Subject: Radio-controlled model of a rigid inflatable boat, one off

Hello,

I run scale off-road cars and tow a trailer to the water's edge. I want a radio-controlled model of a rigid inflatable boat with an outboard to go on it. It should look right close up and really work. I need one boat this year and no series.

The trailer bed is 430 mm long and 175 mm wide between the mudguards. The boat must fit it with the outboard raised, and nothing may then hang below the keel. The trailer's springs are set for a boat of 500 g at most. I also need something to stand the boat on at the bench, with the outboard down.

I sail on still fresh water, often in a pool 3 m across, so it must turn tightly and go astern. A speed of 0.25 m/s is enough for filming. It will carry 50 g of scale gear. Expect spray, weed round the propeller and the odd swamping. It must not sink when full of water, and a stalled propeller must not burn anything out. If the radio signal is lost, the drive must stop.

Please use my two-cell 7.4 V packs, 300 mAh, 45 x 17 x 12 mm, with red JST RCY plugs. I change them at the waterside with one small screwdriver. Parts that wear out should be ordinary model-shop items that I can replace.

My budget is about 300 euros for materials, bought parts and shop time, without the transmitter. The maker is a general model and prototype workshop with machining, sheet work, moulding and laminating, several kinds of 3D printing and electronics assembly, and the usual trade suppliers.

Regards

## Design

**1. What the water and the trailer ask**

Four cases set the design: floating while swamped, the raised outboard on the trailer, a propeller stalled by weed, and a knock on the outboard. For the knock I take 14 N at the propeller's height. That is nearly four times the weight of boat and stands together (0.37 kg x 9.81 = 3.6 N).

**2. Tubes that carry the flooded boat**

The tubes are 36 mm across, on centres 110 mm apart. The two sides displace about 2 x 300 mm x 1,018 mm² = 0.61 litre, against 0.42 kg for boat, stands and gear. The tubes alone therefore hold the boat up with its bilge full. Printed solid in PETG they would weigh about 0.61 x 1.27 = 0.78 kg, which breaks the 500 g limit, so they are shells with 1.4 mm walls.

Real inflated tubes would need welded seams and a valve at this small diameter. A laminated or vacuum-formed hull needs moulds that one boat must pay for. The budget decides for filament printing.

The domed tube ends reach 37 mm behind the transom, so the whole hull has no flat face to stand on. I cut it at the transom and again 220 mm further forward. Main hull, bow and tube ends then each stand on a flat joint face. Four cup-shaped sleeves line up the joints, and their floors divide the tubes into watertight compartments. The ceilings inside nose and domes slope at 45 degrees, so they print without support that nobody could remove.

**3. A dry place for the pack**

The pack is the heaviest electrical part, so it lies low, in a well sunk 5.5 mm into the keel. From the well's floor to the forward floor panel is 15.5 mm. Pack and hook-and-loop tape take 14 mm, which leaves 1.5 mm.

The panel is also the well's lid. A tab holds its front and two screws its aft end, and it squeezes a 3 mm foam gasket to 2.1 mm. A separate hatch would need a second frame and seal in a space at most 74 mm wide between the tubes, so the hatch on the panel is a dummy.

A second panel covers the electrics aft. It is drawn off the boat, beside it, to leave the bilge open. All five floor screws run in brass inserts, because the panels come off often.

**4. Steering without a rod**

A rudder works poorly at 0.25 m/s, so the outboard itself turns, 45 degrees each way. A servo in the hull would need a rod across the tilt hinge, and tilting would then steer. I put a 9 g servo inside the cowl, output up, with its horn held in the pivot head. Cowl, leg and pod turn as one.

If the full estimated thrust of 0.12 N acted sideways at the propeller, 47 mm behind the steering axis, it would ask for 0.006 N m. The servo gives 0.06 N m in continuous use.

The servo's own bush is too short a bearing for a knock. A brass pin on the horn screw runs in the cowl's cap as a second one. I estimate 115 N on it in the 14 N case: 115 / (6 x 2.4) = 8 MPa on the cap.

**5. A tilt that holds, and gives way**

The outboard tilts 60 degrees on an M3 screw in a bracket astride the transom. A latch would hold it rigidly against a submerged branch; friction lets it kick up. A wave washer presses with 60 N through a sliding sleeve, and a pad on the head bears on the opposite cheek. At a friction of 0.2 the pad alone holds 60 x 0.2 x 3.1 mm = 37 N mm, against an estimated 11 N mm from the raised outboard. Thrust ahead presses the head's heel on a solid stop.

Bracket and pivot head are sintered PA12, which stands being pressed and flexed. The tongue's root is 6.4 x 5.2 mm: 14 N x 58 mm / 28.8 mm³ = 28 MPa, about 0.6 of the nylon's strength. A side knock twists it: 14 x 58 / (0.22 x 6.4 x 5.2²) = 21 MPa in shear, nearly 0.8 of what it stands.

**6. The motor under water**

A motor in the cowl would share it with the servo and need a shaft and bevel gears down an 11 mm leg. I put the bare motor of a 9 g servo, 8 x 10 x 12 mm, in the pod and drive the 25 mm propeller directly. It is cheap, and a second servo of the same type yields a spare.

The controller holds it to 0.32 A. Its resistance is about 5 V / 0.83 A = 6 ohms, so a stall makes 0.32² x 6 = 0.6 W of heat. Of its 0.38 mN m, seal, bush and coupling take up to 0.10 and the propeller gets 0.28. I estimate 2,150 rpm, 0.12 N and 0.3 m/s from that.

The shaft has its own acetal bush, and a loose dog coupling spares the motor's bearings side loads. Thrust ahead, about 0.12 N, still ends on the motor's shaft. One milled bore in the tail cap lines up lip seal, bush and motor boss. An O-ring seals the cap, and one screw holds it on the O-ring's wet side.

**7. Electrics and leads**

- Bought: servo, motor, receiver with failsafe, splash-proof switch, plugs, seals, screws and inserts.
- Own board: reversing controller with fuse, current limit, low-voltage cut-back and 5 V converter. The load is at most 1.4 A of its 2 A. Only the bare board is in the model yet; its circuit must be designed before release.
- The outboard's two leads pass through the pivot head, with slack for steering. The servo's enters the bilge through a notch in the aft panel; the motor's ends in a socket above the floor, where the controller's lead comes up to meet it. With the aft panel off and both unplugged, the outboard comes off by two screws.

**8. Making**

- PETG filament: hull sections, sleeves, benches, floor panels, blocks, cowl, cap, pod and tail cap. All of these but the sleeves and blocks are painted. Bearing and seal seats are milled, since printed bores are too rough for them.
- Sintered PA12: bracket, pivot head, propeller, rope lugs, handles and hatch knob.
- Turned or milled: brass sleeve, pin, shaft and coupling halves; acetal bush; aluminium leg ring.
- Laser-cut: ABS bow bulkhead and foam gasket.
- PLA filament: two cradles, which stay dry.

**9. Assembly and service**

1. Bond sleeves, tube ends and bow to the main hull, the visible pieces already painted with their glue faces left bare; glue on lugs and handles.
2. Build the tail cap with seal, bush, shaft and propeller. Put motor and cap in the pod.
3. Bond pod to cowl, bed the waxed servo in sealant, fit pivot head, pin and cap.
4. Add the bracket and screw it to the transom.
5. Bind the receiver and set its failsafe on the bench, then seal its case and grease the switch. Fit blocks, gasket, electrics and forward panel, then bulkhead and benches.
6. Connect the pack last, then fit the aft panel.

The servo lifts out through the top of the cowl. The motor comes out at the tail on its slack leads and is unsoldered.

**10. Check against the email**

- Trailer bed 430 x 175 mm: met. 364 mm long with the outboard down, about 382 mm raised; 157 mm over the handles.
- Nothing below the keel when raised: met at rest, by about 25 mm. Friction holds up to about 37 / 11 = 3.4 g; towing is to be tested, and slipping would call for a stiffer wave washer.
- Boat under 500 g: met on the estimate of 370 g with both cradles; to be weighed.
- Bench stand: met. The propeller clears the bench by about 25 mm.
- Floats when swamped: met by the sum in 2, as long as the glue joints are tight.
- 50 g of gear: met for buoyancy. I expect only about 12 mm of transom above the water, so a following wave comes in. The transom must rise beside the bracket.
- 0.25 m/s: to be tested. Thrust is small and wind will beat it. The customer must say how much he expects; more thrust takes a higher current limit.
- Turning in 3 m, and astern: to be tested.
- Weed: not shown yet. The current limit holds a stall to 0.6 W, an estimated 23 K of warming; temperature to be tested.
- Signal loss: met by the receiver's failsafe, once set.
- Customer's packs: met for size, with 48 x 18 mm of room for 45 x 17, and 1.5 mm above. They are lifted out to charge. The model assumes a protection board in them, which is to be asked; without one, the boat needs a fuse and cut-off at the pack.
- Pack change with one screwdriver: to be tested. It takes five screws, because the forward panel slides aft to unhook and the aft panel is in its way. With the aft panel's front screw 4 mm in under the forward bench's edge, the screwdriver would have to lean by about 11 degrees. The screw therefore stands 5 mm aft of that edge, where a 4 mm blade passes upright with 3 mm to spare, and 15 mm to port, where its block is clear of the leads.
- Replaceable wearing parts: met for the servo; the motor also needs a soldering iron. Missed for propeller, shaft and bush, which are made to order. All three must become stock model-boat parts; tail cap, seal and coupling follow their sizes, and drag and thrust have to be worked out again. Pod and cowl are glued for good, so damage to either costs both.
- 300 euros: not costed. Filament printing without moulds, the servo's bare motor and direct drive serve it. Parts and shop time have to be priced before work starts.
- Looking right close up: not shown. Printed layers must be filled before painting, and the customer has to judge a sample.

Other trade-offs: the aft bay is only splash-protected, with a varnished board and greased plugs. Since swamping is expected, that is too little for receiver and switch. The receiver's board is varnished too, and once it is bound and its failsafe set, its case is closed with polyurethane sealant at the seam and round the leads. The switch is packed with waterproof contact grease. The bay is still to be tried under water. The shaft's short bush lets the propeller wander by about 0.35 mm; the stock one must be longer.

The stock propeller, shaft and bush called for above are not in the model yet: it still has the made-to-order ones. Nor is the higher transom.

design.py (build123d, millimetres) builds the pieces and their assembly, and ends with product, the parts list, where each made piece names the folder of its shop programs. Its other words: bodies: what moves as one, the first standing still; joins: how the copies of a body hold; joints: a tree, each at 0 in the pose drawn; holds_by: the pair that keeps a setting, or hand, or load; stops: copies that meet at the end of a range; cables: drawn only; order: each copy with the way it comes from, and how far; show: about six seconds of the product at work; beside: lies by the product; in_place: wound, tied or threaded where it sits; yearly: how many are made in a year; spec: the ratings, loads, sizes and flows of such a product; drives: what moves each axis; tools: tool points with their payload. Part 1 of 2:

FILE: design.py
"""Radio-controlled rigid inflatable boat on two cradles, with its aft floor panel taken off and laid beside it.

The outboard tilts by hand on a friction pivot. A 9 g servo stands in the cowl with its horn held in the
pivot head, so that cowl, leg and pod steer as one. A bare servo motor in the pod turns the propeller.
x runs forward from the tube tips, y to port, z up from the bench.
"""
import functools
import math

from build123d import *


# Tube collar
HULL_L, TUBE_R = 330, 18
WALL = 1.4  # four beads
TUBE_Y, TUBE_Z = 55, 82
BOW_X = HULL_L - TUBE_R
INSET_X, INSET = 190, 36  # the tubes draw in on a parabola from here to the bow
SHEER_X, SHEER = 175, 18  # and rise on another
STRAIGHT_X = SHEER_X - 5  # where the tubes' straight run ends
STRAKE_H, STRAKE_T = 5, 1  # the rub strake, a raised band round the collar
CORNER, FAN_L = 6, 50  # set-back of the rounded mitres at the bow, and the length over which the sections swing into them
GABLE = 16  # apex of the 45 degree ceilings inside the nose and the domes
TRANSOM_X, TRANSOM_T, TRANSOM_TOP = 36, 5, 83
JOINT_X = 256  # the hull is printed on end, so bow and tube ends are sections of their own
SOCKET_R, SOCKET_L, SOCKET_SEAT, RIM_L = 14.5, 4, 1.2, 6  # gluing rims at the hull joints
PLAY, RUNNING_PLAY = 0.2, 0.3  # a side, between printed pieces
GLUE, LEAD_IN, TURNED_EDGE = 0.05, 0.4, 0.3

# Bottom and bilge
DECK_DROP, DECK_T = 13, 4  # side decks, below the tubes' centre line
KEEL_Z, KEEL_Y = 48, 1.5  # with a narrow flat
CHINE_Y, CHINE_Z = 25.5, 55
BELLY_X, BELLY_Y = 53, 32
FOREFOOT = [(206, KEEL_Z, CHINE_Y, CHINE_Z, BELLY_Y), (226, 50, 25, 56, 32), (246, 55, 23, 59, 31),
            (266, 63, 17, 66, 25), (286, 73, 10, 75, 16), (306, 84.5, 4, 85, 7)]  # x, keel z, chine y and z, top y
BILGE_Z, BILGE_DEPTH, BILGE_X, BILGE_Y = 56.6, 10, 55, 24
LEDGE_X, LEDGE_Y, LEDGE_W = 44, 32, 3
RAKE_X, RAKE = 165, 2.5  # the forward floor rises with the sheer
WELL_DEPTH, WELL_Y, COAMING_T = 5.5, 9.5, 2.4  # the battery's well in the keel, and the wall all round it
GASKET_T, GASKET_SQUEEZE = 3, 0.9  # the forward panel is the well's lid, and presses this foam with 10 N
COAMING_H = BILGE_DEPTH - GASKET_T + GASKET_SQUEEZE
TAB_L, TAB_W, TAB_T, TAB_LAP = 6, 8, 1.2, 3  # its corners, under a gabled lip of the hull, hold the panel's front down
PANEL_L, PANEL_T, PANEL_Y, PANEL_TIP, PANEL_CORNER = 81, 2.4, 31.5, 26.5, 3
PANEL_SCREWS = [(9, side * 18) for side in (-1, 1)]  # x, y
PANEL_INSERT_D, BLOCK_ROOF = 3.5, 2  # M2.5 heat-set inserts in the blocks, and what lies above those of the aft panel
PANEL_GAP, FLOOR_HOLE, FLOOR_SINK = 0.5, 2.8, 5.4
AFT_PANEL_TIP, NOTCH_X, NOTCH_W = 24.5, 55, 10  # the aft panel draws in toward the transom, where the leads pass through a notch
AFT_RIVETS = [(50, 20), (76, 24), (96, 26), (115, 27.5), (135, 28), (155, 28)]
AFT_PANEL_AT, LOOSE_SCREWS_AT = (25, 85), (205, 85)  # where it lies on the bench, and its screws
HATCH_X, HATCH_L, HATCH_W = 62, 21, 30
KNOB_Y = -11.5
RIVETS = [(21, 28), (41, 27), (59, 25.5), (77, 22)]
BLOCK_W = 7.5
AFT_SCREWS = [(62, -19), (62, 19), (146, 15)]  # the front one 5 aft of the forward bench, for an upright screwdriver
BENCH_X, BENCH_PITCH, BENCH_W, BENCH_L, BENCH_T, BENCH_Z = 82, 78, 18, 99, 3, 100.2
BULKHEAD_X, BULKHEAD_T, BULKHEAD_FOOT, BULKHEAD_TOP = 261, 2, 75, 99
BULKHEAD_Y, BULKHEAD_EAR, BULKHEAD_WAIST = 22, 25, 91

# Fittings on the tubes
LUG_X, LUG_ANGLE = (50, 74, 98, 180, 213, 246), 41
LUG_W, PAD_T, EYE_Z, EYE_R, EYE_D = 9, 0.9, 3.2, 2.3, 2
HANDLE_X, HANDLE_ANGLE = (34, 160, 298), 16.5
HANDLE_L, HANDLE_W, HANDLE_H, HANDLE_GRIP, HANDLE_BAR = 18, 5, 6.2, 10, 1.6

# Cradles
CRADLE_X, CRADLE_PITCH = 74, 122
CRADLE_L, CRADLE_W, CRADLE_H, CRADLE_LEAN = 56, 80, 57, 23.5
FRAME_T, RAIL_H, RAIL_W = 9, 8, 7

# Bracket and pivot head, about the tilt axis
PIVOT_Z = 91
TILT = 60
PIVOT_X = TRANSOM_X + TRANSOM_T / 2
CHEEK_R, BRACKET_Y, FORK_Y, BRACKET_DROP = 5.5, 8, 6, 18
PIVOT_HOLE, PIVOT_SCREW_L = 3.2, 25
SLEEVE_D, SLEEVE_L, SLEEVE_FLANGE = 5, 3, 0.7  # slides in the port cheek
WAVE_D, WAVE_T, WAVE_GAP = 7, 0.5, 0.6  # the wave washer, and the room in which it presses with 60 N
BRACKET_SCREWS = [(side * 5, 76.5) for side in (-1, 1)]  # y, z: 5 above the water
INSERT_D, INSERT_L = 3, 4  # M2 heat-set inserts in the transom
HEAD_Y, HEAD_AFT, HEAD_FRONT, HEAD_TOP, KNUCKLE_R = 5.5, 7, 5.2, 12, 4.9
TONGUE_R, TONGUE_Y, TONGUE_WAIST = 4.8, 3.2, 6.5  # full width as far as the horn reaches
PIN_D, PIN_H, PIN_SPIGOT, PIN_SPIGOT_L = 6, 2.8, 3.6, 1.7  # upper steering bearing and its pin
PIN_BORE, PIN_SINK, PIN_SINK_L = 2.05, 4.2, 1.8  # the horn screw centres the pin on the servo's output
DUCT_Y, DUCT_W, DUCT_H, DUCT_MOUTH = 3.95, 1.5, 3.8, 2.6  # the wires slide 5 in them as it steers

# Cowl, about the steering axis, with z = 0 at the floor of its slot
STEER_AFT, SLOT_Z, SLOT_H, SLOT_X, SLOT_GAP = 19, 93, 6, -2, 0.4
HELM, STEER = 4, 45
COWL_AFT, COWL_FRONT, COWL_Y, COWL_EDGE, COWL_DROP, CAP_H, CROWN_X = 18.2, 9, 8.5, 2, 31.5, 10, -6.5
CAP_SCREWS = [(side * 3, -2) for side in (-1, 1)]
CAP_PLUG_L, CAP_PILOT, CAP_HOLE, CAP_SINK = 6.4, 1.2, 1.8, 3.4
GROOVE_W, GROOVE_X, GROOVE_Y = 4, 7.4, 7.2  # lead grooves ahead of the servo and beside it
CHANNEL_W, CHANNEL_H = 4.5, 1.4  # the lead's way under the servo's foot
TRENCH_H, TRENCH_BEVEL = 2.5, 1.5  # the motor pair's way there, over a floor of 2
LEAD_Y, WIRE_PITCH, SERVO_WIRE, MOTOR_WIRE = 6.55, 1.05, 1, 0.9  # the leads in the side grooves
SEALANT_H = 8  # round the servo
CAP_BORE_L = PIN_H - SLOT_GAP + PLAY
LEG_X, LEG_R, RING_Z, RING_T, RING_BORE = -4.5, 5.5, -44.5, 0.6, 8
SPIGOT_R, SPIGOT_FLAT, SPIGOT_L, LEG_BORE, LEG_BLEND = 3.8, 3.1, 8, 3.2, 0.8
BUNG_D, BUNG_L, BUNG_PITCH, BUNG_SQUEEZE = 4, 4, 1.5, 0.2  # the seat of the wire seal in the spigot

# 9 g servo: case 22.3 x 11.8 x 26.3 with its tabs cut off, 4.8 spline of 20 teeth, M2 screw; its lead leaves the output's end, near the foot
SERVO_L, SERVO_W, SERVO_H, SERVO_BOSS, SERVO_TOP = 22.3, 11.8, 26.3, 4, -0.2
SERVO_X = SERVO_W / 2 - SERVO_L / 2
SERVO_FOOT, SERVO_SHOULDER = SERVO_TOP - SERVO_H, SERVO_TOP - SERVO_BOSS
SERVO_EDGE, SERVO_LEAD_Z = 0.8, SERVO_FOOT + 4
CAP_PLUG_X = SERVO_X - SERVO_L / 2 - PLAY  # against the aft wall of the servo's pocket
SPLINE_D, SPLINE_TEETH, SPLINE_H = 4.8, 20, 3.2
HORN_D, HORN_L, HORN_W, HORN_TOP = 7, 6, 3.6, 3.8  # arm cut to a stub

# Pod, about its axis, with x = 0 on the leg
POD_Z, POD_W, POD_H, POD_TAIL, POD_NOSE, NOSE_L = -55, 12, 14, -19, 12, 9
CAP_T, CAP_WALL = 1.5, 0.8
MOTOR_X, MOTOR_L, MOTOR_D, MOTOR_FLAT, MOTOR_SHAFT, MOTOR_SHAFT_L = -9, 12, 10, 8, 1, 3.5
MOTOR_BOSS, MOTOR_BOSS_L = 4, 0.5
END_PLAY = 0.1  # of the motor in the pod, and of the shaft toward the motor
ASTERN_PLAY = 0.3  # of the shaft toward its bush
SEAT_GROWTH, SEAT_CORNER, SEAT_PLAY = 0.4, 2.5, 0.1  # the tail cap's seat, so much wider than the motor all round
CORD, GLAND_DEPTH, GLAND_W, GLAND_X = 1.5, 1.15, 2, -13.4  # O-ring 8 x 1.5, squeezed 23%
TAIL_SCREW_X, TAIL_SCREW_Z, TAIL_SCREW_L, TAIL_SCREW_SUNK = -16.5, -2.5, 5, 0.3  # from port, on the O-ring's wet side
TAIL_SCREW_SLANT = 10  # its point dips away from the bush's dry bore
SEAL_L, SEAL_SQUEEZE = 1.2, 0.1  # lip seal 1.5 x 4 x 1.2, squeezed so much a side
TAIL_HOLE, BUSH_PRESS, GREASE_D, GREASE_L = 2.3, 0.06, 2.5, 0.5
COUPLING_D, COUPLING_L, COUPLING_FLATS, FLATS_L = 3.4, 2.6, 1.8, 1.7
DOG_L, CLAW_L, DOG_SLOT, DOG_MOUTH = 3, 1.5, 2.2, 2.8
COUPLING_X = MOTOR_X - MOTOR_SHAFT_L
DOG_X = COUPLING_X - END_PLAY + CLAW_L
BUSH_X = DOG_X - DOG_L - ASTERN_PLAY
SEAL_X = POD_TAIL - CAP_T + CAP_WALL + SEAL_L
BUSH_L = BUSH_X - SEAL_X
SHAFT_D, SHAFT_L, BORE_PLAY = 1.5, 32, 0.05
SHAFT_X = COUPLING_X - END_PLAY - SHAFT_L
PROP_D, PROP_PITCH, PROP_BLADES, HUB_D, HUB_L = 25, 15, 3, 6.5, 9.5
TIP_D, HUB_BORE_L, PROP_PRESS, KNURL_L = 1.3, 6, 0.05, 4  # the hub is pressed over a knurled tip, which passes bush and seal
BLADE_Z = 3.8  # the blades' middle, from the hub's front face
BLADE = [(2, 5.5, 2.8), (4, 6.5, 2.5), (6.5, 8, 2), (9, 8.5, 1.5), (11, 7, 1.2), (12, 4.5, 1.1), (PROP_D / 2, 2, 1)]  # radius, chord, thickness

# Electrics in the bilge
BOARD_AT, BOARD_L, BOARD_W, BOARD_T, FOAM_T = (121, 1), 32, 22, 1.6, 3
PIN_PITCH, LEAD_HOLE, CONTACT_GRIP = 2.54, 0.85, 0.04
BOARD_PADS = {"J1": [(13.5, 8.4), (13.5, 4.2)], "J2": [(-13.5, -8), (-13.5, -3.8)],
              "J3": [(13.5, -1), (13.5, -4.6), (13.5, -8.2)]}  # battery, motor, signal
PLUG_L, PLUG_W, PLUG_T, SOCKET_BODY, PLUG_IN = 14, 7.8, 2.7, (19, 9.6, 4), 6  # servo plugs, 3 pins at 2.54
RCY_PLUG, RCY_SOCKET, RCY_IN, RCY_STEP = (16, 5.2, 2.6), (18, 6.6, 4), 10, 0.5  # JST RCY, 2 pins at 2.5
XH_PLUG = (7.5, 9.8, 4.1)  # JST XH, 3 pins at 2.5
THROTTLE_PLUG_AT, STEERING_PLUG_AT = (70, 3), (78, -18)
RECEIVER_AT, RECEIVER = (36, -18), (22, 11, 6)  # on the forward floor, under the panel
SWITCH_AT, SWITCH, SWITCH_KNOB, SWITCH_THROW, SWITCH_PROUD = (-23, 77.5), (15, 9, 4.5), 3, 4, 2.3  # y, z on the transom, above the floor
BATTERY_X, BATTERY, TAPE_T = 41, (45, 17, 12), 2
WELL_AFT, WELL_FRONT = BATTERY_X - BATTERY[0] / 2 - 2, BATTERY_X + BATTERY[0] / 2 - 1  # the ends of the well's floor
WELL_LIP = WELL_FRONT + WELL_DEPTH + COAMING_H  # where its front ramp meets the gasket
POWER_WIRE, POWER_PITCH, POWER_LEAD_Y = 1.4, 1.5, 4  # the pack's lead lies in a notch under the gasket
POWER_SOCKET_AT = (143, -19.5, 63.5)  # loose on its leads
BALANCE_PLUG_AT = (-1.5, 3)  # y, z on the well's ramp
MOTOR_SOCKET_AT, MOTOR_SOCKET_WAY = (79, 17, 123), (0.2, 0.5, 0.9)

UP = (Align.CENTER, Align.CENTER, Align.MIN)
DOWN = (Align.CENTER, Align.CENTER, Align.MAX)
FORWARD = (Align.MIN, Align.CENTER, Align.CENTER)
SIDES = (-1, 1)  # starboard, port
INBOARD = Vector(0, -1, 0)  # from the port tube


def across(x):
    """The plane square to the keel at x, with y and z as its axes."""
    return Plane.YZ.offset(x)


def both_sides(half):
    """A closed outline from the points of its half at positive x."""
    return [*half, *((-u, v) for u, v in reversed(half) if u)]


def tube_centre(x, side=1):
    inset = max(x - INSET_X, 0) / (BOW_X - INSET_X)
    sheer = max(x - SHEER_X, 0) / (BOW_X - SHEER_X)
    return Vector(x, side * (TUBE_Y - INSET * inset**2), TUBE_Z + SHEER * sheer**2)


def tube_axes(x, side=1):
    """Forward, outboard and up at a station of a side tube."""
    forward = (tube_centre(x + 0.1, side) - tube_centre(x - 0.1, side)).normalized()
    up = forward.cross(Vector(0, 1, 0)).normalized()
    return forward, up.cross(forward) * side, up


def on_tube(x, side, angle):
    """The place of a fitting: x along the tube, z out of its skin, angle above its equator."""
    forward, out, up = tube_axes(x, side)
    normal = out * math.cos(math.radians(angle)) + up * math.sin(math.radians(angle))
    return Plane(tube_centre(x, side) + normal * TUBE_R, forward, normal).location


@functools.cache
def collar_stations():
    """Planes along the port tube and round its mitre at the bow, each with the stretch of the tube's section in it."""
    end, (last, _, bow_up) = tube_centre(BOW_X), tube_axes(BOW_X)
    mitre = last.get_angle(INBOARD) / 2
    fan_x, corner_x = BOW_X - FAN_L, BOW_X - CORNER * last.X
    steps, crowding = 20, 1.3  # the stations close up toward the mitre
    half = []
    for k in range(steps + 1):
        x = STRAIGHT_X + (corner_x - STRAIGHT_X) * math.sin(k / steps * crowding) / math.sin(crowding)
        forward, _, up = tube_axes(x)
        share = max(x - fan_x, 0) / (corner_x - fan_x)
        half.append((tube_centre(x), forward, up, mitre * share**2 * (3 - 2 * share)))
    half = [(centre, forward.rotate(Axis((0, 0, 0), up), -skew), up, skew) for centre, forward, up, skew in half]
    for s in (0.2, 0.4, 0.6, 0.8, 1):
        centre = end + (tube_centre(corner_x) - end) * (1 - s) ** 2 + INBOARD * CORNER * s**2
        half.append((centre, (last + INBOARD).normalized(), bow_up, mitre))
    return [(Plane(c, up.cross(n), n), 1 / math.cos(math.radians(skew))) for c, n, up, skew in half]


def tube_section(plane, radius, stretch=1):
    """With x out of the boat; the outer skin carries the strake."""
    with BuildSketch(plane) as section:
        Ellipse(radius * stretch, radius)
        if radius == TUBE_R:
            Rectangle((radius + STRAKE_T) * stretch, STRAKE_H, align=(Align.MIN, Align.CENTER))
    return section.sketch


@functools.cache
def collar(radius):
    """The U of tubes from the transom forward, solid."""
    sections = [tube_section(plane, radius, stretch) for plane, stretch in collar_stations()]
    with BuildPart() as tubes:
        loft(sections)
        extrude(sections[0], STRAIGHT_X - TRANSOM_X, dir=(-1, 0, 0))
        extrude(sections[-1], 2 * TUBE_R, dir=INBOARD)
        split(bisect_by=Plane.XZ, keep=Keep.BOTTOM)
        mirror(about=Plane.XZ)
    return tubes.part


def joint_places():
    """Middles of the four hull joints, with z along the keel."""
    return [Location(tube_centre(x, side), (0, 90, 0)) for x in (TRANSOM_X, JOINT_X) for side in SIDES]


@functools.cache
def joint_socket():
    """The room for a sleeve, to both sides of a joint: lead-in, bore and conical seat."""
    bore = SOCKET_R - SOCKET_SEAT
    with BuildPart() as room:
        with BuildSketch(Plane.XZ):
            half = [(SOCKET_R, LEAD_IN), (SOCKET_R, SOCKET_L), (bore, SOCKET_L + SOCKET_SEAT), (bore, RIM_L), (0, RIM_L)]
            Polygon(*((r, -z) for r, z in reversed(half)), (SOCKET_R + LEAD_IN, 0), *half, align=None)
        revolve(axis=Axis.Z)
    return room.part


@functools.cache
def tube_room():
    """The air in the tubes, less the gluing rims and the gabled ceiling of the nose."""
    inside, rim_r, reach = collar(TUBE_R - WALL), SOCKET_R - SOCKET_SEAT, 11
    with BuildPart() as rim:
        with BuildSketch(Plane.XZ):
            Polygon((rim_r, -RIM_L), (rim_r + reach, -RIM_L - reach), (rim_r + reach, RIM_L), (rim_r, RIM_L), align=None)
        revolve(axis=Axis.Z)
    with BuildPart() as room:
        add(inside)
        with Locations(*joint_places()):
            add(rim.part, mode=Mode.SUBTRACT)
        with BuildSketch(Plane.XZ):
            with Locations((BOW_X, TUBE_Z + SHEER)):
                Polygon((GABLE - TUBE_R, -TUBE_R), (TUBE_R, -TUBE_R), (TUBE_R, TUBE_R), (GABLE - TUBE_R, TUBE_R), (GABLE, 0), align=None)
        extrude(amount=TUBE_Y, both=True, mode=Mode.SUBTRACT)
    return room.part


FORE_FLOOR = Location((RAKE_X, 0, BILGE_Z), (0, -RAKE, 0))  # on the bilge floor, where it starts to rise
PANEL = FORE_FLOOR * Location((0, 0, BILGE_DEPTH))
AFT_FLOOR = Plane((RAKE_X, 0, 0), (-1, 0, 0), (0, 0, 1))  # from there toward the transom


def floor_outline(plane, aft, front, half, tip):
    """Straight sides from aft to x = front / 3, which draw in on arcs to a square front."""
    with BuildSketch(plane) as outline:
        with BuildLine():
            for side in SIDES:
                Line((aft, side * half), (front / 3, side * half))
                TangentArc((front / 3, side * half), (front, side * tip), tangent=(1, 0))
            Line((aft, -half), (aft, half))
            Line((front, -tip), (front, tip))
        make_face()
    return outline.sketch


@functools.cache
def bilge_room():
    """The bay for the electrics, with the rebate for the floor panels round its top, and the slot for the forward panel's tab.
    Stood on its stern, the boat drains over the bay's aft slope and through the aft panel's notch."""
    floor, ledge = Plane(FORE_FLOOR), Plane(PANEL)
    aft_ledge, well_y, rebate_h = AFT_FLOOR.offset(BILGE_Z + BILGE_DEPTH), LEDGE_Y - LEDGE_W, 6
    front, aft, aft_tip = PANEL_L + PANEL_GAP, RAKE_X - LEDGE_X, AFT_PANEL_TIP + PANEL_GAP
    slot, lip = TAB_W / 2 + RUNNING_PLAY, PANEL_L + TAB_L - TAB_LAP
    aft_bay = [floor_outline(AFT_FLOOR.offset(BILGE_Z), 0, RAKE_X - BILGE_X, BILGE_Y, BILGE_Y - 1),
               floor_outline(aft_ledge, 0, aft - LEDGE_W, well_y, aft_tip - 2)]
    aft_rebate = floor_outline(aft_ledge, 0, aft, LEDGE_Y, aft_tip)
    well = [floor_outline(floor, -1, front - LEDGE_W - BILGE_DEPTH, BILGE_Y, PANEL_TIP - 6),
            floor_outline(ledge, -1, front - LEDGE_W, well_y, PANEL_TIP - 2)]
    rebate = [floor_outline(ledge, -1, front, LEDGE_Y, PANEL_TIP + PANEL_GAP),
              floor_outline(ledge.offset(rebate_h), -1, front + rebate_h, LEDGE_Y, PANEL_TIP)]
    with BuildPart() as room:
        loft(aft_bay)
        extrude(aft_rebate, rebate_h, dir=(0, 0, 1))
        loft(well)
        loft(rebate)
        with Locations(PANEL * Location((PANEL_L, 0, 0))):
            Box(TAB_L + PANEL_GAP, 2 * slot, TAB_T + PLAY, align=(Align.MIN, Align.CENTER, Align.MIN))
        with BuildSketch(ledge):
            Polygon((PANEL_L, -slot), (lip, -slot), (lip + slot, 0), (lip, slot), (PANEL_L, slot), align=None)
        extrude(amount=rebate_h)
    return room.part


@functools.cache
def battery_well():
    """On the forward floor: the coaming, and the room inside it, sunk into the keel. Both slope at 45 degrees where they overhang in print.
    What runs in at the panel's front edge stops at the gasket, and a gutter leads it past the coaming into the bilge."""
    haunch, gutter, heel, toe = 2.5, 2, WELL_AFT - COAMING_T, WELL_LIP + COAMING_T + PLAY
    with BuildPart() as coaming:
        with BuildSketch(Plane.XZ):
            Polygon((heel - COAMING_H - 1, -1), (toe, -1), (toe, COAMING_H), (heel, COAMING_H), align=None)
        extrude(amount=WELL_Y + COAMING_T, both=True)
    with BuildPart() as room:
        with BuildSketch(Plane.XZ):
            Polygon((WELL_AFT, -WELL_DEPTH), (WELL_FRONT, -WELL_DEPTH), (WELL_LIP, COAMING_H), (WELL_AFT, COAMING_H), align=None)
        extrude(amount=WELL_Y, both=True)
        with BuildSketch(Plane.YZ):
            Polygon(*both_sides([(WELL_Y - haunch, -WELL_DEPTH), (WELL_Y, haunch - WELL_DEPTH), (WELL_Y, COAMING_H)]), align=None)
        extrude(amount=PANEL_L, mode=Mode.INTERSECT)
        with BuildSketch(Plane.XZ):
            Polygon((WELL_FRONT, COAMING_H), (toe, COAMING_H), (toe + GASKET_T, COAMING_H + GASKET_T), (WELL_FRONT, COAMING_H + GASKET_T), align=None)
        extrude(amount=WELL_Y + COAMING_T + gutter, both=True)
        with Locations((WELL_AFT, POWER_LEAD_Y, COAMING_H)):
            Box(WELL_AFT, 2 * POWER_PITCH, POWER_WIRE, align=DOWN)
    return coaming.part, room.part


def belly_section(x, keel, chine_y, chine_z, top_y):
    with BuildSketch(across(x)) as section:
        top = tube_centre(x).Z - DECK_DROP - DECK_T + 1
        Polygon(*both_sides([(KEEL_Y, keel), (chine_y, chine_z), (top_y, max(top, chine_z + 0.5))]), align=None)
    return section.sketch


@functools.cache
def hull():
    """Tubes, decks, V bottom and transom in one, from the transom to the bow."""
    tubes, air, bilge, socket = collar(TUBE_R), tube_room(), bilge_room(), joint_socket()
    coaming, well = battery_well()
    under = TUBE_Z - DECK_DROP - DECK_T
    midships = FOREFOOT[0][1:]
    run = [belly_section(TRANSOM_X + 2, under + 0.2, CHINE_Y, under + 0.4, BELLY_Y),
           belly_section(BELLY_X, *midships)]
    middle = [belly_section(x, *midships) for x in (BELLY_X, FOREFOOT[0][0])]
    forefoot = [belly_section(*row) for row in FOREFOOT]
    with BuildPart() as bottom:
        for k in range(13):
            centre = tube_centre(STRAIGHT_X + (BOW_X - 2 - STRAIGHT_X) * k / 12)
            with BuildSketch(across(centre.X)):
                with Locations((0, centre.Z - DECK_DROP)):
                    Rectangle(2 * (centre.Y - 3), DECK_T, align=(Align.CENTER, Align.MAX))
        loft()
        with Locations((TRANSOM_X, 0, under)):
            Box(STRAIGHT_X - TRANSOM_X, 2 * (TUBE_Y - 3), DECK_T, align=(Align.MIN, Align.CENTER, Align.MIN))
            Box(TRANSOM_T, 2 * (TUBE_Y - 3), TRANSOM_TOP - under, align=(Align.MIN, Align.CENTER, Align.MIN))
        for sections in (run, middle, forefoot):
            loft(sections)
        add(bilge, mode=Mode.SUBTRACT)
        with Locations(FORE_FLOOR):
            add(coaming)
            add(well, mode=Mode.SUBTRACT)
        with BuildSketch(Plane.XZ):
            with Locations((BULKHEAD_X, BULKHEAD_FOOT)):
                Polygon((-PLAY, 0), (BULKHEAD_T + PLAY, 0), (BULKHEAD_T + PLAY + 3, 3), (-PLAY, 3), align=None)
        extrude(amount=BULKHEAD_Y + PLAY, both=True, mode=Mode.SUBTRACT)
        with Locations(across(PIVOT_X)):
            with Locations(*BRACKET_SCREWS):
                Cylinder(INSERT_D / 2, TRANSOM_T, mode=Mode.SUBTRACT)
    with BuildPart() as whole:
        add(tubes)
        add(bottom.part)
        add(air, mode=Mode.SUBTRACT)
        with Locations(*joint_places()):
            add(socket, mode=Mode.SUBTRACT)
    return whole.part


def make_main_hull():
    whole = hull()
    with BuildPart() as part:
        add(whole)
        split(bisect_by=across(JOINT_X), keep=Keep.BOTTOM)
    return part.part


def make_bow():
    whole = hull()
    with BuildPart() as part:
        add(whole)
        split(bisect_by=across(JOINT_X), keep=Keep.TOP)
    return part.part


def make_tube_end():
    """z runs aft from the joint; the strake runs round the dome."""
    socket, straight, inner = joint_socket(), TRANSOM_X - TUBE_R, TUBE_R - WALL
    with BuildPart() as part:
        with BuildSketch(Plane.XZ):
            with BuildLine():
                Polyline((0, TRANSOM_X), (0, 0), (TUBE_R, 0), (TUBE_R, straight))
                CenterArc((0, straight), TUBE_R, 0, 90)
            make_face()
        revolve(axis=Axis.Z)
        with BuildSketch(Plane.YZ):
            SlotCenterToCenter(2 * straight, 2 * (TUBE_R + STRAKE_T), rotation=90)
            split(bisect_by=Plane.XZ, keep=Keep.BOTTOM)
        extrude(amount=STRAKE_H / 2, both=True)
        with BuildSketch(Plane.XZ):
            Polygon((0, RIM_L), (inner, RIM_L), (inner, straight + GABLE - inner), (0, straight + GABLE), align=None)
        revolve(axis=Axis.Z, mode=Mode.SUBTRACT)
        add(socket, mode=Mode.SUBTRACT)
    return part.part


def make_joint_sleeve():
    """A cup that lines up a hull joint; its floor is a watertight bulkhead."""
    radius, length = SOCKET_R - PLAY, 2 * (SOCKET_L + 1)
    with BuildPart() as part:
        Cylinder(radius, length)
        chamfer(part.edges().filter_by(GeomType.CIRCLE), 1 - PLAY)
        with Locations((0, 0, 1.2 - length / 2)):
            Cylinder(radius - WALL, length, align=UP, mode=Mode.SUBTRACT)
    return part.part


def saddle(length, width, corner):
    """A thin pad that sits on a tube whose skin is at z = 0."""
    with BuildPart() as pad:
        with BuildSketch(Plane.YZ):
            with Locations((0, -TUBE_R)):
                Circle(TUBE_R + GLUE + PAD_T)
                Circle(TUBE_R + GLUE, mode=Mode.SUBTRACT)
        extrude(amount=length, both=True)
        with BuildSketch():
            RectangleRounded(length, width, corner)
        extrude(amount=2, both=True, mode=Mode.INTERSECT)
    return pad.part


@functools.cache
def eye():
    """The upright of a rope lug, with its hole along x."""
    foot, top = 0.2, EYE_Z + EYE_R
    with BuildPart() as part:
        with BuildSketch(Plane.YZ):
            with BuildLine():
                arc = CenterArc((0, EYE_Z), EYE_R, 22, 136)
                Polyline(arc @ 1, (0.8 - LUG_W / 2, foot), (LUG_W / 2 - 0.8, foot), arc @ 0)
            make_face()
            with Locations((0, EYE_Z)):
                Circle(EYE_D / 2, mode=Mode.SUBTRACT)
        extrude(amount=3, both=True)
        with BuildSketch(Plane.XZ):
            Polygon(*both_sides([(2.9, 0), (1.5, 2), (1.1, top + 0.1)]), align=None)
        extrude(amount=LUG_W, both=True, mode=Mode.INTERSECT)
    return part.part


def make_rope_lug():
    pad, upright = saddle(LUG_W, LUG_W, 2.5), eye()
    with BuildPart() as part:
        add(pad)
        add(upright)
    return part.part


def make_handle():
    pad = saddle(HANDLE_L, HANDLE_W, 1.2)
    foot, grip = HANDLE_L / 2 - 0.5, HANDLE_GRIP / 2
    with BuildPart() as part:
        with BuildSketch(Plane.XZ) as loop:
            Polygon(*both_sides([(foot, 0.3), (grip, HANDLE_H)]), align=None)
            fillet(loop.vertices().group_by(Axis.Y)[-1], 1.5)
            Polygon(*both_sides([(foot - 2.2, 0.3), (grip - 1, HANDLE_H - HANDLE_BAR)]), align=None, mode=Mode.SUBTRACT)
        extrude(amount=1.2, both=True)
        add(pad)
    return part.part


def make_bench():
    """A plank with its ends coped to the tubes; z = 0 is its top."""
    with BuildPart() as part:
        Box(BENCH_W, BENCH_L, BENCH_T, align=DOWN)
        chamfer(part.faces().sort_by(Axis.Z)[-1].edges(), 0.3)
        with BuildSketch(Plane.YZ):
            with Locations(*((side * TUBE_Y, TUBE_Z - BENCH_Z) for side in SIDES)):
                Circle(TUBE_R + GLUE)
        extrude(amount=BENCH_W, both=True, mode=Mode.SUBTRACT)
    return part.part


def rivet_head():
    with BuildPart() as part:
        Cone(1, 0.7, 0.4, align=UP)
    return part.part


def make_floor_panel():
    """The forward floor and the battery's lid, with a dummy hatch, its hinges and rivet heads. Its tab is hooked in before it is screwed down."""
    outline, rivet = floor_outline(Plane.XY, 0, PANEL_L, PANEL_Y, PANEL_TIP), rivet_head()
    with BuildPart() as part:
        extrude(outline, PANEL_T, dir=(0, 0, 1))
        fillet(part.edges().filter_by(Axis.Z).group_by(Axis.X)[-1], PANEL_CORNER)
        with Locations((PANEL_L, 0, 0)):
            Box(TAB_L, TAB_W, TAB_T, align=(Align.MIN, Align.CENTER, Align.MIN))
        chamfer(part.edges().group_by(Axis.X)[-1].sort_by(Axis.Z)[-1], LEAD_IN)
        with BuildSketch(Plane.XY.offset(PANEL_T)):
            with Locations((HATCH_X, 0)):
                Rectangle(HATCH_L + 0.6, HATCH_W + 0.6)
                Rectangle(HATCH_L - 0.6, HATCH_W - 0.6, mode=Mode.SUBTRACT)
        extrude(amount=-0.4, mode=Mode.SUBTRACT)
        with Locations(*((HATCH_X + side * 6, HATCH_W / 2 + 0.5, PANEL_T - 0.4) for side in SIDES)):
            Box(4, 3, 1.2, align=UP)
        with Locations(*((x, side * y, PANEL_T) for x, y in RIVETS for side in SIDES), (RIVETS[-1][0], 0, PANEL_T)):
            add(rivet)
        with Locations(*((*at, PANEL_T) for at in PANEL_SCREWS)):
            CounterSinkHole(FLOOR_HOLE / 2, FLOOR_SINK / 2, counter_sink_angle=90)
    return part.part


def make_aft_panel():
    """Covers the electrics for a run; x and y are the hull's. It slides in under the benches, drops on the ledge and takes three screws."""
    outline, rivet = floor_outline(AFT_FLOOR, 2 * PANEL_GAP, RAKE_X - LEDGE_X - PANEL_GAP, PANEL_Y, AFT_PANEL_TIP), rivet_head()
    with BuildPart() as part:
        extrude(outline, PANEL_T, dir=(0, 0, 1))
        with BuildSketch():
            with Locations((NOTCH_X, 0)):
                RectangleRounded(NOTCH_X, NOTCH_W, 1, align=(Align.MAX, Align.CENTER))
        extrude(amount=PANEL_T, mode=Mode.SUBTRACT)
        with Locations(*((x, side * y, PANEL_T) for x, y in AFT_RIVETS for side in SIDES)):
            add(rivet)
        with Locations(*((*at, PANEL_T) for at in AFT_SCREWS)):
            CounterSinkHole(FLOOR_HOLE / 2, FLOOR_SINK / 2, counter_sink_angle=90)
    return part.part


def gasket_outlines():
    """The inner and the outer rectangle of the well's gasket, each as aft, front and half width."""
    return [(WELL_AFT - web, WELL_LIP + web, WELL_Y + web) for web in (0, COAMING_T)]


def make_well_gasket():
    """Soft closed-cell foam, stuck on the coaming"""
    with BuildPart() as part:
        with BuildSketch():
            for (aft, front, half), mode in zip(reversed(gasket_outlines()), (Mode.ADD, Mode.SUBTRACT)):
                with Locations((aft, 0)):
                    Rectangle(front - aft, 2 * half, align=(Align.MIN, Align.CENTER), mode=mode)
        extrude(amount=GASKET_T)
    return part.part


def make_hatch_knob():
    upright = eye()
    with BuildPart() as part:
        with BuildSketch():
            RectangleRounded(LUG_W - 1, LUG_W, 2.5)
        extrude(amount=PAD_T)
        add(upright)
    return part.part


def block_body():
    with BuildPart() as part:
        Box(BLOCK_W, BLOCK_W, BILGE_DEPTH, align=UP)
        chamfer(part.edges().filter_by(Axis.Z), LEAD_IN)
    return part.part


def make_floor_block():
    """Carries the aft panel, which comes off after every run. Its brass insert is melted in from below, and cannot pull out."""
    body = block_body()
    with BuildPart() as part:
        add(body)
        with Locations(Rotation(180, 0, 0)):
            CounterBoreHole(FLOOR_HOLE / 2, PANEL_INSERT_D / 2, BILGE_DEPTH - BLOCK_ROOF)
    return part.part


def make_panel_block():
    """Takes a brass insert, since the panel comes off whenever the battery is changed."""
    body = block_body()
    with BuildPart() as part:
        add(body)
        with Locations((0, 0, BILGE_DEPTH)):
            CounterSinkHole(PANEL_INSERT_D / 2, PANEL_INSERT_D / 2 + PLAY, INSERT_L + 3, 90)
    return part.part


def bulkhead_outline():
    """Across the boat and up from the foot; its ears lie over the tubes."""
    top = BULKHEAD_TOP - BULKHEAD_FOOT
    return both_sides([(BULKHEAD_Y, 0), (BULKHEAD_Y, BULKHEAD_WAIST - BULKHEAD_FOOT), (BULKHEAD_EAR, top)])


def make_bulkhead():
    with BuildPart() as part:
        with BuildSketch():
            Polygon(*bulkhead_outline(), align=None)
        extrude(amount=BULKHEAD_T)
    return part.part


def make_cradle():
    """Three lattice A-frames on two foot rails, under a top rail notched to the V bottom."""
    def edge(z):
        return CRADLE_L / 2 - z * math.tan(math.radians(CRADLE_LEAN))

    bay = (CRADLE_W - 3 * FRAME_T) / 2
    with BuildPart() as part:
        with BuildSketch(Plane.XZ):
            Polygon(*both_sides([(edge(0), 0), (edge(CRADLE_H), CRADLE_H)]), align=None)
            window = Polygon((5, 4), (13, 4), (edge(20) - 3, 20), (edge(46) - 3, 46), (1.8, 46), (1.8, 20), align=None, mode=Mode.PRIVATE)
            add([window, window.mirror(Plane.YZ)], mode=Mode.SUBTRACT)
        extrude(amount=CRADLE_W / 2, both=True)
        with BuildSketch(Plane.YZ):
            with Locations(*((side * (FRAME_T + bay) / 2, 0) for side in SIDES)):
                Polygon(*both_sides([(bay / 2, RAIL_H), (bay / 2, 39), (bay / 2 - 9, 48)]), align=None)
            Polygon(*both_sides([(KEEL_Y, KEEL_Z), (CHINE_Y, CHINE_Z), (CHINE_Y + 2, CRADLE_H)]), align=None)
        extrude(amount=CRADLE_L, both=True, mode=Mode.SUBTRACT)
        with Locations(*((0, side * (FRAME_T + bay) / 2, 0) for side in SIDES)):
            Box(CRADLE_L - 2 * RAIL_W, bay, RAIL_H, align=UP, mode=Mode.SUBTRACT)
    return part.part


def make_bracket():
    """Straddles the transom. The head's heel stops on its bridge, and at full tilt its face on two ramps, with the leads between them.
    The head is drawn against the starboard cheek by a sleeve that slides in the port one, so that the screw bends neither cheek."""
    def ramp(x):
        return (x * math.cos(math.radians(TILT)) - HEAD_FRONT) / math.sin(math.radians(TILT))

    ramp_x = (HEAD_FRONT - CHEEK_R * math.sin(math.radians(TILT))) / math.cos(math.radians(TILT))
    slot_h = BRACKET_DROP + TRANSOM_TOP - PIVOT_Z
    with BuildPart() as part:
        with BuildSketch(Plane.XZ) as side:
            Circle(CHEEK_R)
            Rectangle(2 * CHEEK_R, BRACKET_DROP, align=(Align.CENTER, Align.MAX))
            with Locations((-PLAY, -BRACKET_DROP)):
                Rectangle(TRANSOM_T + 2 * PLAY, slot_h, align=(Align.CENTER, Align.MIN), mode=Mode.SUBTRACT)
            chamfer(side.vertices().group_by(Axis.Y)[0], 0.6)
            Circle(PIVOT_HOLE / 2, mode=Mode.SUBTRACT)
        extrude(amount=BRACKET_Y, both=True)
        with BuildSketch(Plane.XZ):
            Polygon((-CHEEK_R, -CHEEK_R), (ramp_x, -CHEEK_R), (CHEEK_R, ramp(CHEEK_R)), (CHEEK_R, CHEEK_R), (-CHEEK_R, CHEEK_R), align=None)
        extrude(amount=FORK_Y, both=True, mode=Mode.SUBTRACT)
        with BuildSketch(Plane.YZ):
            Polygon(*both_sides([(FORK_Y, CHEEK_R - 1.5), (FORK_Y + LEAD_IN, CHEEK_R)]), align=None)
        extrude(amount=CHEEK_R, both=True, mode=Mode.SUBTRACT)
        with Locations(Location((0, BRACKET_Y, 0), (-90, 0, 0))):
            CounterSinkHole((SLEEVE_D + RUNNING_PLAY) / 2, SLEEVE_D / 2 + LEAD_IN, BRACKET_Y, 90)
        with Locations((0, 0, -CHEEK_R)):
            Box(CHEEK_R, 2 * DUCT_MOUTH, CHEEK_R, align=(Align.MIN, Align.CENTER, Align.MIN), mode=Mode.SUBTRACT)
        with Locations(Plane((0, 0, -PIVOT_Z), (0, 1, 0), (1, 0, 0))):
            with Locations(*BRACKET_SCREWS):
                Cylinder(1.2, 2 * CHEEK_R, mode=Mode.SUBTRACT)
    return part.part


def horn_outline(plane, play=0):
    with BuildSketch(plane) as outline:
        Circle(HORN_D / 2 + play)
        with Locations((HORN_L / 2, 0)):
            Rectangle(HORN_L + 2 * play, HORN_W + 2 * play)
    return outline.sketch


def make_pivot_head():
    """Tilts in the bracket. Its tongue reaches into the cowl's slot and holds the servo horn and the steering pin.
    The motor pair passes through a duct; the servo's lead, plug and all, is laid into a groove that the port cheek shuts.
    The tongue bears 14 N at the pod within 0.6 of its strength."""
    slot = Plane((-STEER_AFT, 0, SLOT_Z - PIVOT_Z))
    pocket = horn_outline(slot, PLAY)
    inner, outer = DUCT_Y - DUCT_W / 2, DUCT_Y + DUCT_W / 2
    with BuildPart() as part:
        with Locations((-HEAD_AFT, 0, 0)):
            Box(HEAD_AFT + HEAD_FRONT, 2 * HEAD_Y, HEAD_TOP, align=(Align.MIN, Align.CENTER, Align.MIN))
        chamfer(part.faces().sort_by(Axis.Z)[-1].edges(), COWL_EDGE)
        with BuildSketch(Plane.XZ):
            Circle(KNUCKLE_R)
            Polygon((-HEAD_AFT, 0), (-HEAD_AFT, -CHEEK_R), (-2.5, -CHEEK_R), (0, 0), align=None)
        extrude(amount=HEAD_Y, both=True)
        with Locations(Location((0, -HEAD_Y, 0), (90, 0, 0))):
            Cone(KNUCKLE_R - PLAY, KNUCKLE_R - PLAY - FORK_Y + HEAD_Y, FORK_Y - HEAD_Y, align=UP)  # the friction pad
            Hole(PIVOT_HOLE / 2)
        with BuildSketch(slot.offset(SLOT_GAP)):
            Circle(TONGUE_R)
            flank = [(0, TONGUE_R), (TONGUE_WAIST, TONGUE_R), (STEER_AFT - HEAD_AFT, TONGUE_Y)]
            Polygon(*((x, -y) for x, y in flank), *reversed(flank), align=None)
        extrude(amount=SLOT_H - 2 * SLOT_GAP)
        extrude(pocket, HORN_TOP, mode=Mode.SUBTRACT)
        with Locations(slot.offset(SLOT_H - SLOT_GAP)):
            CounterSinkHole(PIN_SPIGOT / 2 + PLAY, PIN_SPIGOT / 2 + 2 * PLAY, SLOT_H, 90)
        with BuildSketch(Plane.XY.offset(SLOT_Z + SLOT_H / 2 - PIVOT_Z)):
            wedge = [(-HEAD_AFT, inner), (-4, inner), (0, 0), (-4, -inner), (-HEAD_AFT, -inner)]
            Polygon(*wedge, (-HEAD_AFT, -outer), (0, -outer), (HEAD_FRONT, -DUCT_MOUTH), (HEAD_FRONT, HEAD_Y), (-HEAD_AFT, HEAD_Y), align=None)
        extrude(amount=DUCT_H / 2, both=True, mode=Mode.SUBTRACT)
    return part.part


def make_pivot_sleeve():
    """Leads the wave washer's force past the port cheek to the head; z = 0 bears on the head"""
    with BuildPart() as part:
        Cylinder(SLEEVE_D / 2, SLEEVE_L, align=UP)
        chamfer(part.edges().sort_by(Axis.Z)[0], TURNED_EDGE)
        with Locations((0, 0, SLEEVE_L)):
            Cylinder(WAVE_D / 2, SLEEVE_FLANGE, align=UP)
        Hole(PIVOT_HOLE / 2)
    return part.part


def make_steering_pin():
    """The upper steering bearing's journal, on the horn screw; z = 0 is its spigot's end. The outboard leans 0.2 degrees in it.
    14 N at the pod puts 115 N on it, 8 MPa on the cap's bore, and leaves 25 MPa of bending in the servo's brass spline"""
    with BuildPart() as part:
        Cylinder(PIN_SPIGOT / 2, PIN_SPIGOT_L, align=UP)
        with Locations((0, 0, PIN_SPIGOT_L)):
            Cylinder((PIN_D - BORE_PLAY) / 2, PIN_H, align=UP)
        chamfer(part.edges().sort_by(Axis.Z)[0], TURNED_EDGE)
        with Locations((0, 0, PIN_SPIGOT_L + PIN_H)):
            CounterBoreHole(PIN_BORE / 2, PIN_SINK / 2, PIN_SINK_L)
    return part.part


def cowl_plan():
    with BuildSketch() as plan:
        with Locations((COWL_FRONT, 0)):
            Rectangle(COWL_AFT + COWL_FRONT, 2 * COWL_Y, align=(Align.MAX, Align.CENTER))
        chamfer(plan.vertices(), COWL_EDGE)
    return plan.sketch


def spigot_outline(plane, play=0):
    """Round, with a flat that keeps the pod in line with the cowl."""
    with BuildSketch(plane) as outline:
        Circle(SPIGOT_R + play)
        with Locations((-SPIGOT_FLAT - play, 0)):
            Rectangle(SPIGOT_R, 2 * SPIGOT_R, align=(Align.MAX, Align.CENTER), mode=Mode.SUBTRACT)
    return outline.sketch


def cap_screw_places():
    """On the cowl's aft face, with z out of it."""
    return [Location((-COWL_AFT, y, z), (0, -90, 0)) for y, z in CAP_SCREWS]


def servo_pocket(z):
    """The plan of the servo's pocket with its three lead grooves."""
    with BuildSketch(Plane.XY.offset(z)) as plan:
        with Locations((SERVO_X, 0)):
            Rectangle(SERVO_L + 2 * PLAY, SERVO_W + 2 * PLAY)
        with Locations((LEG_X, 0)):
            Rectangle(GROOVE_W, 2 * GROOVE_Y)
        Rectangle(GROOVE_X, GROOVE_W, align=(Align.MIN, Align.CENTER))
    return plan.sketch

def make_cowl():
    """Holds the servo, output up, and ends in the upper half of the leg. The servo's lead is folded down the front groove,
    under its foot and up the port groove. Spray that enters the slot stops on the sealant and leaves by a scupper in the front"""
    foot, channel, trench = Plane((LEG_X, 0, RING_Z + RING_T)), SERVO_FOOT - CHANNEL_H, SERVO_FOOT - TRENCH_H
    plan, socket, pocket = cowl_plan(), spigot_outline(foot, PLAY), servo_pocket(0)
    with BuildPart() as part:
        extrude(plan, -COWL_DROP)
        with BuildSketch(Plane.XZ):
            Polygon((-COWL_AFT, 0), (-COWL_AFT, 2.5 - COWL_DROP), (LEG_X, -COWL_DROP), (COWL_FRONT - 6, -COWL_DROP),
                    (COWL_FRONT, 3 - COWL_DROP), (COWL_FRONT, 0), align=None)
        extrude(amount=COWL_Y, both=True, mode=Mode.INTERSECT)
        with Locations((LEG_X, 0, -COWL_DROP - LEG_BLEND)):
            Cone(LEG_R, LEG_R + 3 * LEG_BLEND, 3 * LEG_BLEND, align=UP)
        with Locations(foot):
            Cylinder(LEG_R, SERVO_FOOT - foot.origin.Z, align=UP)
            Cylinder(LEG_BORE / 2, SERVO_FOOT - foot.origin.Z, align=UP, mode=Mode.SUBTRACT)
            Cone(SPIGOT_R + PLAY + LEAD_IN, SPIGOT_R + PLAY, LEAD_IN, align=UP, mode=Mode.SUBTRACT)
        extrude(socket, SPIGOT_L, mode=Mode.SUBTRACT)
        extrude(pocket, SERVO_FOOT, mode=Mode.SUBTRACT)
        chamfer(part.faces().sort_by(Axis.Z)[-1].inner_wires()[0].edges(), 0.3)
        with BuildSketch(across(LEG_X)):
            Polygon((-GROOVE_Y, SERVO_FOOT), (-GROOVE_Y, trench + TRENCH_BEVEL), (TRENCH_BEVEL - GROOVE_Y, trench),
                    (-2 * TRENCH_BEVEL, trench), (-TRENCH_BEVEL, trench - TRENCH_BEVEL), (0, trench - TRENCH_BEVEL),
                    (0, channel), (GROOVE_Y, channel), (GROOVE_Y, SERVO_FOOT), align=None)
        extrude(amount=GROOVE_W / 2, both=True, mode=Mode.SUBTRACT)
        with BuildSketch(Plane.XZ):
            Polygon((LEG_X, channel), (GROOVE_X - 1, channel), (GROOVE_X, channel + 1), (GROOVE_X, SERVO_FOOT), (LEG_X, SERVO_FOOT), align=None)
        extrude(amount=GROOVE_W / 2, both=True, mode=Mode.SUBTRACT)
        with Locations((LEG_X, 0, channel)):
            Box(CHANNEL_W, CHANNEL_W, CHANNEL_H, align=(Align.MIN, Align.MIN, Align.MIN), mode=Mode.SUBTRACT)
        with Locations((COWL_FRONT, 0, 0)):
            Box(GROOVE_W, GROOVE_W, -SERVO_SHOULDER, align=DOWN, mode=Mode.SUBTRACT)
        with Locations(*cap_screw_places()):
            CounterSinkHole(CAP_HOLE / 2, CAP_SINK / 2, CAP_PLUG_L, 90)
    return part.part


def make_cowl_cap():
    """Its plug holds the servo down and takes two screws; its visor is bored for the steering pin."""
    plan = cowl_plan()
    with BuildPart() as part:
        with BuildSketch(Plane.XZ):
            Polygon((-COWL_AFT, 0), (COWL_FRONT, 0), (COWL_FRONT, CAP_H), (CROWN_X, CAP_H), (-COWL_AFT, 6.5), align=None)
        extrude(amount=COWL_Y, both=True)
        chamfer([e for e in part.edges() if e.bounding_box().min.Z > 1 and abs(e.center().X - CROWN_X) > 0.1], COWL_EDGE)
        extrude(plan, CAP_H, mode=Mode.INTERSECT)
        with Locations((SLOT_X, 0, 0)):
            Box(COWL_AFT, 2 * COWL_Y, SLOT_H, align=(Align.MIN, Align.CENTER, Align.MIN), mode=Mode.SUBTRACT)
            Box(8, 2 * GROOVE_Y, SLOT_H, align=(Align.MAX, Align.CENTER, Align.MIN), mode=Mode.SUBTRACT)
        with Locations(Location((0, 0, SLOT_H), (180, 0, 0))):
            Hole(PIN_D / 2, CAP_BORE_L)
            Cone(PIN_D / 2, PIN_D / 2 + TURNED_EDGE, TURNED_EDGE, align=DOWN, mode=Mode.SUBTRACT)
        with Locations((CAP_PLUG_X + CAP_PLUG_L / 2, 0, 0)):
            Box(CAP_PLUG_L, SERVO_W, -SERVO_SHOULDER, align=DOWN)
        chamfer(part.faces().sort_by(Axis.Z)[0].edges(), LEAD_IN)
        with Locations(*cap_screw_places()):
            Hole(CAP_PILOT / 2, COWL_AFT)
    return part.part


def make_leg_ring():
    with BuildPart() as part:
        Cylinder(LEG_R, RING_T, align=UP)
        Hole(RING_BORE / 2)
    return part.part


def motor_outline(x, play=0):
    with BuildSketch(across(x)) as outline:
        Circle(MOTOR_D / 2 + play)
        Rectangle(MOTOR_FLAT + 2 * play, 2 * MOTOR_D, mode=Mode.INTERSECT)
    return outline.sketch


def pod_outline(x, size=1):
    with BuildSketch(across(x)) as outline:
        Circle(POD_H / 2 * size)
        Rectangle(POD_W * size, 2 * POD_H, mode=Mode.INTERSECT)
    return outline.sketch


def seat_outline(x, inset=0):
    """The tail cap's seat, or a line so far inside it: the motor's outline, with corners that an O-ring follows."""
    with BuildSketch(across(x)) as outline:
        Circle(MOTOR_D / 2 + SEAT_GROWTH - inset)
        Rectangle(MOTOR_FLAT + 2 * (SEAT_GROWTH - inset), 2 * MOTOR_D, mode=Mode.INTERSECT)
        fillet([v for v in outline.vertices() if abs(v.X) > 1], SEAT_CORNER - inset)
    return outline.sketch


TAIL_SCREW = Location((TAIL_SCREW_X, POD_W / 2 - TAIL_SCREW_SUNK, TAIL_SCREW_Z), (TAIL_SCREW_SLANT - 90, 0, 0))


def make_pod():
    """The motor's housing with the lower half of the leg. The motor lies loose between its flats, the pocket's floor and the tail cap."""
    top, rear, nose_x, chute = RING_Z - POD_Z, MOTOR_X + MOTOR_L, POD_NOSE - NOSE_L, 2
    spigot, pocket, seat = spigot_outline(Plane.XY.offset(top)), motor_outline(POD_TAIL, PLAY), seat_outline(POD_TAIL)
    with BuildPart() as part:
        with BuildSketch():
            with BuildLine():
                Polyline((POD_NOSE, 0), (POD_TAIL, 0), (POD_TAIL, POD_H / 2), (nose_x, POD_H / 2))
                EllipticalCenterArc((nose_x, 0), NOSE_L, POD_H / 2, arc_size=90)
            make_face()
        revolve(axis=Axis.X)
        Box(3 * -POD_TAIL, POD_W, 2 * POD_H, mode=Mode.INTERSECT)
        Cylinder(LEG_R, top, align=UP)
        extrude(spigot, SPIGOT_L)
        chamfer(part.faces().sort_by(Axis.Z)[-1].edges(), LEAD_IN)
        extrude(seat, MOTOR_X - POD_TAIL, mode=Mode.SUBTRACT)
        chamfer(part.faces().sort_by(Axis.X)[0].inner_wires()[0].edges(), LEAD_IN)
        extrude(pocket, rear - POD_TAIL, mode=Mode.SUBTRACT)
        with Locations(across(rear)):
            Cylinder(MOTOR_FLAT / 2 - 0.5, 3, align=UP, mode=Mode.SUBTRACT)
        with Locations((0, 0, top + SPIGOT_L)):
            CounterBoreHole(LEG_BORE / 2, BUNG_D / 2, BUNG_L, top + SPIGOT_L)
        with BuildSketch(Plane.XZ):
            Polygon((0, 0), (rear + chute, 0), (rear + chute, MOTOR_D / 2), (0, MOTOR_D / 2 + rear + chute), align=None)
        extrude(amount=MOTOR_WIRE + PLAY, both=True, mode=Mode.SUBTRACT)
        with Locations(TAIL_SCREW * Location((0, 0, TAIL_SCREW_SUNK))):
            CounterSinkHole(CAP_HOLE / 2, CAP_SINK / 2 + TAIL_SCREW_SUNK, POD_W / 2, 90)
    return part.part


def make_tail_cap():
    """Plugs the pod on an O-ring and is held by one screw. One bore takes lip seal, bush and the motor's boss, and keeps them in line."""
    flange, plug = pod_outline(POD_TAIL), seat_outline(POD_TAIL, SEAT_PLAY)
    band, core = seat_outline(GLAND_X), seat_outline(GLAND_X, GLAND_DEPTH)
    with BuildPart() as part:
        extrude(flange, -CAP_T)
        chamfer(part.faces().sort_by(Axis.X)[0].edges(), LEAD_IN)
        extrude(plug, MOTOR_X - END_PLAY - POD_TAIL)
        chamfer(part.faces().sort_by(Axis.X)[-1].edges(), LEAD_IN)
        extrude(band, GLAND_W, mode=Mode.SUBTRACT)
        extrude(core, GLAND_W)
        with Locations(across(MOTOR_X)):
            CounterBoreHole(TAIL_HOLE / 2, MOTOR_BOSS / 2, MOTOR_X - SEAL_X + SEAL_L)
        with Locations(TAIL_SCREW):
            Hole(CAP_PILOT / 2, TAIL_SCREW_L + LEAD_IN)
    return part.part


def make_shaft_bush():
    """The shaft's own bearing, in acetal. Its recess holds grease for bore and lip, on the seal's dry side. z runs forward"""
    with BuildPart() as part:
        Cylinder((MOTOR_BOSS + BUSH_PRESS) / 2, BUSH_L, align=UP)
        chamfer(part.edges().sort_by(Axis.Z)[0], TURNED_EDGE)
        with Locations(Rotation(180, 0, 0)):
            CounterBoreHole((SHAFT_D + BORE_PLAY) / 2, GREASE_D / 2, GREASE_L)
    return part.part


def make_coupling():
    """The driving half of the dog coupling, on the motor's shaft: two flats at z = 0"""
    with BuildPart() as part:
        Cylinder(COUPLING_D / 2, COUPLING_L, align=UP)
        with Locations(*((0, side * (COUPLING_FLATS + COUPLING_D) / 2, 0) for side in SIDES)):
            Box(COUPLING_D, COUPLING_D, FLATS_L, align=UP, mode=Mode.SUBTRACT)
        Hole((MOTOR_SHAFT + BORE_PLAY) / 2)
    return part.part


def make_shaft_dog():
    """The driven half, whose claws at z = 0 straddle the flats with 0.2 a side, over twice the run-out that the fits allow.
    Going ahead, the shaft's end bears on the motor's; going astern, the dog's back bears on the bush"""
    with BuildPart() as part:
        Cylinder(COUPLING_D / 2, DOG_L, align=UP)
        with Locations(Rotation(180, 0, 0)):
            CounterSinkHole((SHAFT_D + BORE_PLAY) / 2, DOG_MOUTH / 2, counter_sink_angle=90)
        Box(COUPLING_D, DOG_SLOT, CLAW_L, align=UP, mode=Mode.SUBTRACT)
    return part.part


def make_shaft():
    """Its tip at z = 0 is knurled for the propeller; a cone leads the seal's lip on. It bears 2.5 N across the propeller within 0.6 of yield."""
    with BuildPart() as part:
        with BuildSketch(Plane.XZ):
            Polygon((0, 0), (TIP_D / 2 - TURNED_EDGE, 0), (TIP_D / 2, TURNED_EDGE), (TIP_D / 2, HUB_BORE_L),
                    (SHAFT_D / 2, HUB_BORE_L + LEAD_IN), (SHAFT_D / 2, SHAFT_L), (0, SHAFT_L), align=None)
        revolve(axis=Axis.Z)
    return part.part


def make_propeller():
    """Three left-handed blades of constant pitch; z runs aft from the hub's front face."""
    with BuildPart() as blade:
        for radius, chord, thickness in BLADE:
            with BuildSketch(Plane((radius, 0, BLADE_Z), (0, 1, 0), (1, 0, 0))):
                Ellipse(chord / 2, thickness / 2, rotation=-math.degrees(math.atan(PROP_PITCH / (2 * math.pi * radius))))
        loft()
    with BuildPart() as part:
        Cylinder(HUB_D / 2, HUB_L, align=UP)
        fillet(part.edges().sort_by(Axis.Z)[-1], 2.5)
        with PolarLocations(0, PROP_BLADES):
            add(blade.part)
        with Locations(Rotation(180, 0, 0)):
            CounterSinkHole((TIP_D - PROP_PRESS) / 2, TIP_D / 2 + 0.3, HUB_BORE_L, 90)
    return part.part


def make_controller():
    """Reversing speed controller with a current limit and the 5 V regulator: the bare board."""
    with BuildPart() as part:
        Box(BOARD_L, BOARD_W, BOARD_T, align=UP)
        with Locations(*(at for pads in BOARD_PADS.values() for at in pads)):
            Hole(LEAD_HOLE / 2)
    return part.part


# Bought parts


def spline_outline(plane):
    with BuildSketch(plane) as outline:
        corners = 2 * SPLINE_TEETH
        Polygon(*((Vector(SPLINE_D / 2 - 0.2 * (k % 2), 0).rotate(Axis.Z, 360 * k / corners)) for k in range(corners)), align=None)
    return outline.sketch


def make_servo_case():
    with BuildPart() as part:
        with Locations((SERVO_X, 0, SERVO_FOOT)):
            Box(SERVO_L, SERVO_W, SERVO_H - SERVO_BOSS, align=UP)
        fillet(part.edges().filter_by(Axis.Z), SERVO_EDGE)
        with BuildSketch(Plane.XY.offset(SERVO_TOP)):
            Circle(SERVO_W / 2 - 0.1)
            with Locations((-SERVO_W / 2, 0)):
                Circle(2.75)
        extrude(amount=-SERVO_BOSS)
        with Locations((0, 0, SERVO_TOP)):
            Hole(SPLINE_D / 2 + 0.05, SERVO_BOSS + 1)
    return part.part


def make_servo_output():
    spline = spline_outline(Plane.XY.offset(SERVO_TOP))
    with BuildPart() as part:
        extrude(spline, SPLINE_H)
        with Locations((0, 0, SERVO_TOP)):
            Cylinder(SPLINE_D / 2, SERVO_BOSS + 1, align=DOWN)
        with Locations((0, 0, SERVO_TOP + SPLINE_H)):
            Hole(1, 6)
    return part.part


def make_servo_horn():
    arm, spline = horn_outline(Plane.XY.offset(HORN_TOP)), spline_outline(Plane.XY.offset(SERVO_TOP))
    with BuildPart() as part:
        extrude(arm, -1.4)
        with Locations((0, 0, HORN_TOP)):
            Cylinder(HORN_D / 2, HORN_TOP - 0.2, align=DOWN)
        extrude(spline, SPLINE_H, mode=Mode.SUBTRACT)
        Hole(1.1)
    return part.part


def make_servo_sealant():
    """A bed of sealant, level with the servo's shoulder. It sets with the cap on, so that the two steering bearings are in line,
    leaves the servo no play and shuts the cowl against spray. Servo and leads are waxed first, so that it sticks to the cowl alone:
    with the cap off, the servo is drawn out by its horn, and the next one goes into the same bed, greased"""
    pocket = servo_pocket(SERVO_SHOULDER)
    with BuildPart() as part:
        extrude(pocket, -SEALANT_H)
        with BuildSketch(Plane.XY.offset(SERVO_SHOULDER)):
            with Locations((SERVO_X, 0)):
                RectangleRounded(SERVO_L, SERVO_W, SERVO_EDGE)
            with Locations((LEG_X, LEAD_Y)):
                SlotCenterToCenter(2 * WIRE_PITCH, SERVO_WIRE)
            with Locations((LEG_X, -LEAD_Y)):
                SlotCenterToCenter(WIRE_PITCH, MOTOR_WIRE)
        extrude(amount=-SEALANT_H, mode=Mode.SUBTRACT)
    return part.part


def make_leg_bung():
    """Parts the pod from the cowl, and is shut in between them. The greased motor pair slides in it"""
    with BuildPart() as part:
        Cylinder(BUNG_D / 2 + BUNG_SQUEEZE, BUNG_L, align=DOWN)
        with GridLocations(BUNG_PITCH, 0, 2, 1):
            Hole((MOTOR_WIRE - BUNG_SQUEEZE) / 2)
    return part.part


def make_tail_ring():
    """The O-ring, stretched round the floor of the tail cap's groove"""
    path = seat_outline(GLAND_X + GLAND_W / 2, GLAND_DEPTH - CORD / 2).wire()
    with BuildPart() as part:
        with BuildSketch(Plane(path @ 0, z_dir=path % 0)):
            Circle(CORD / 2)
        sweep(path=path)
    return part.part
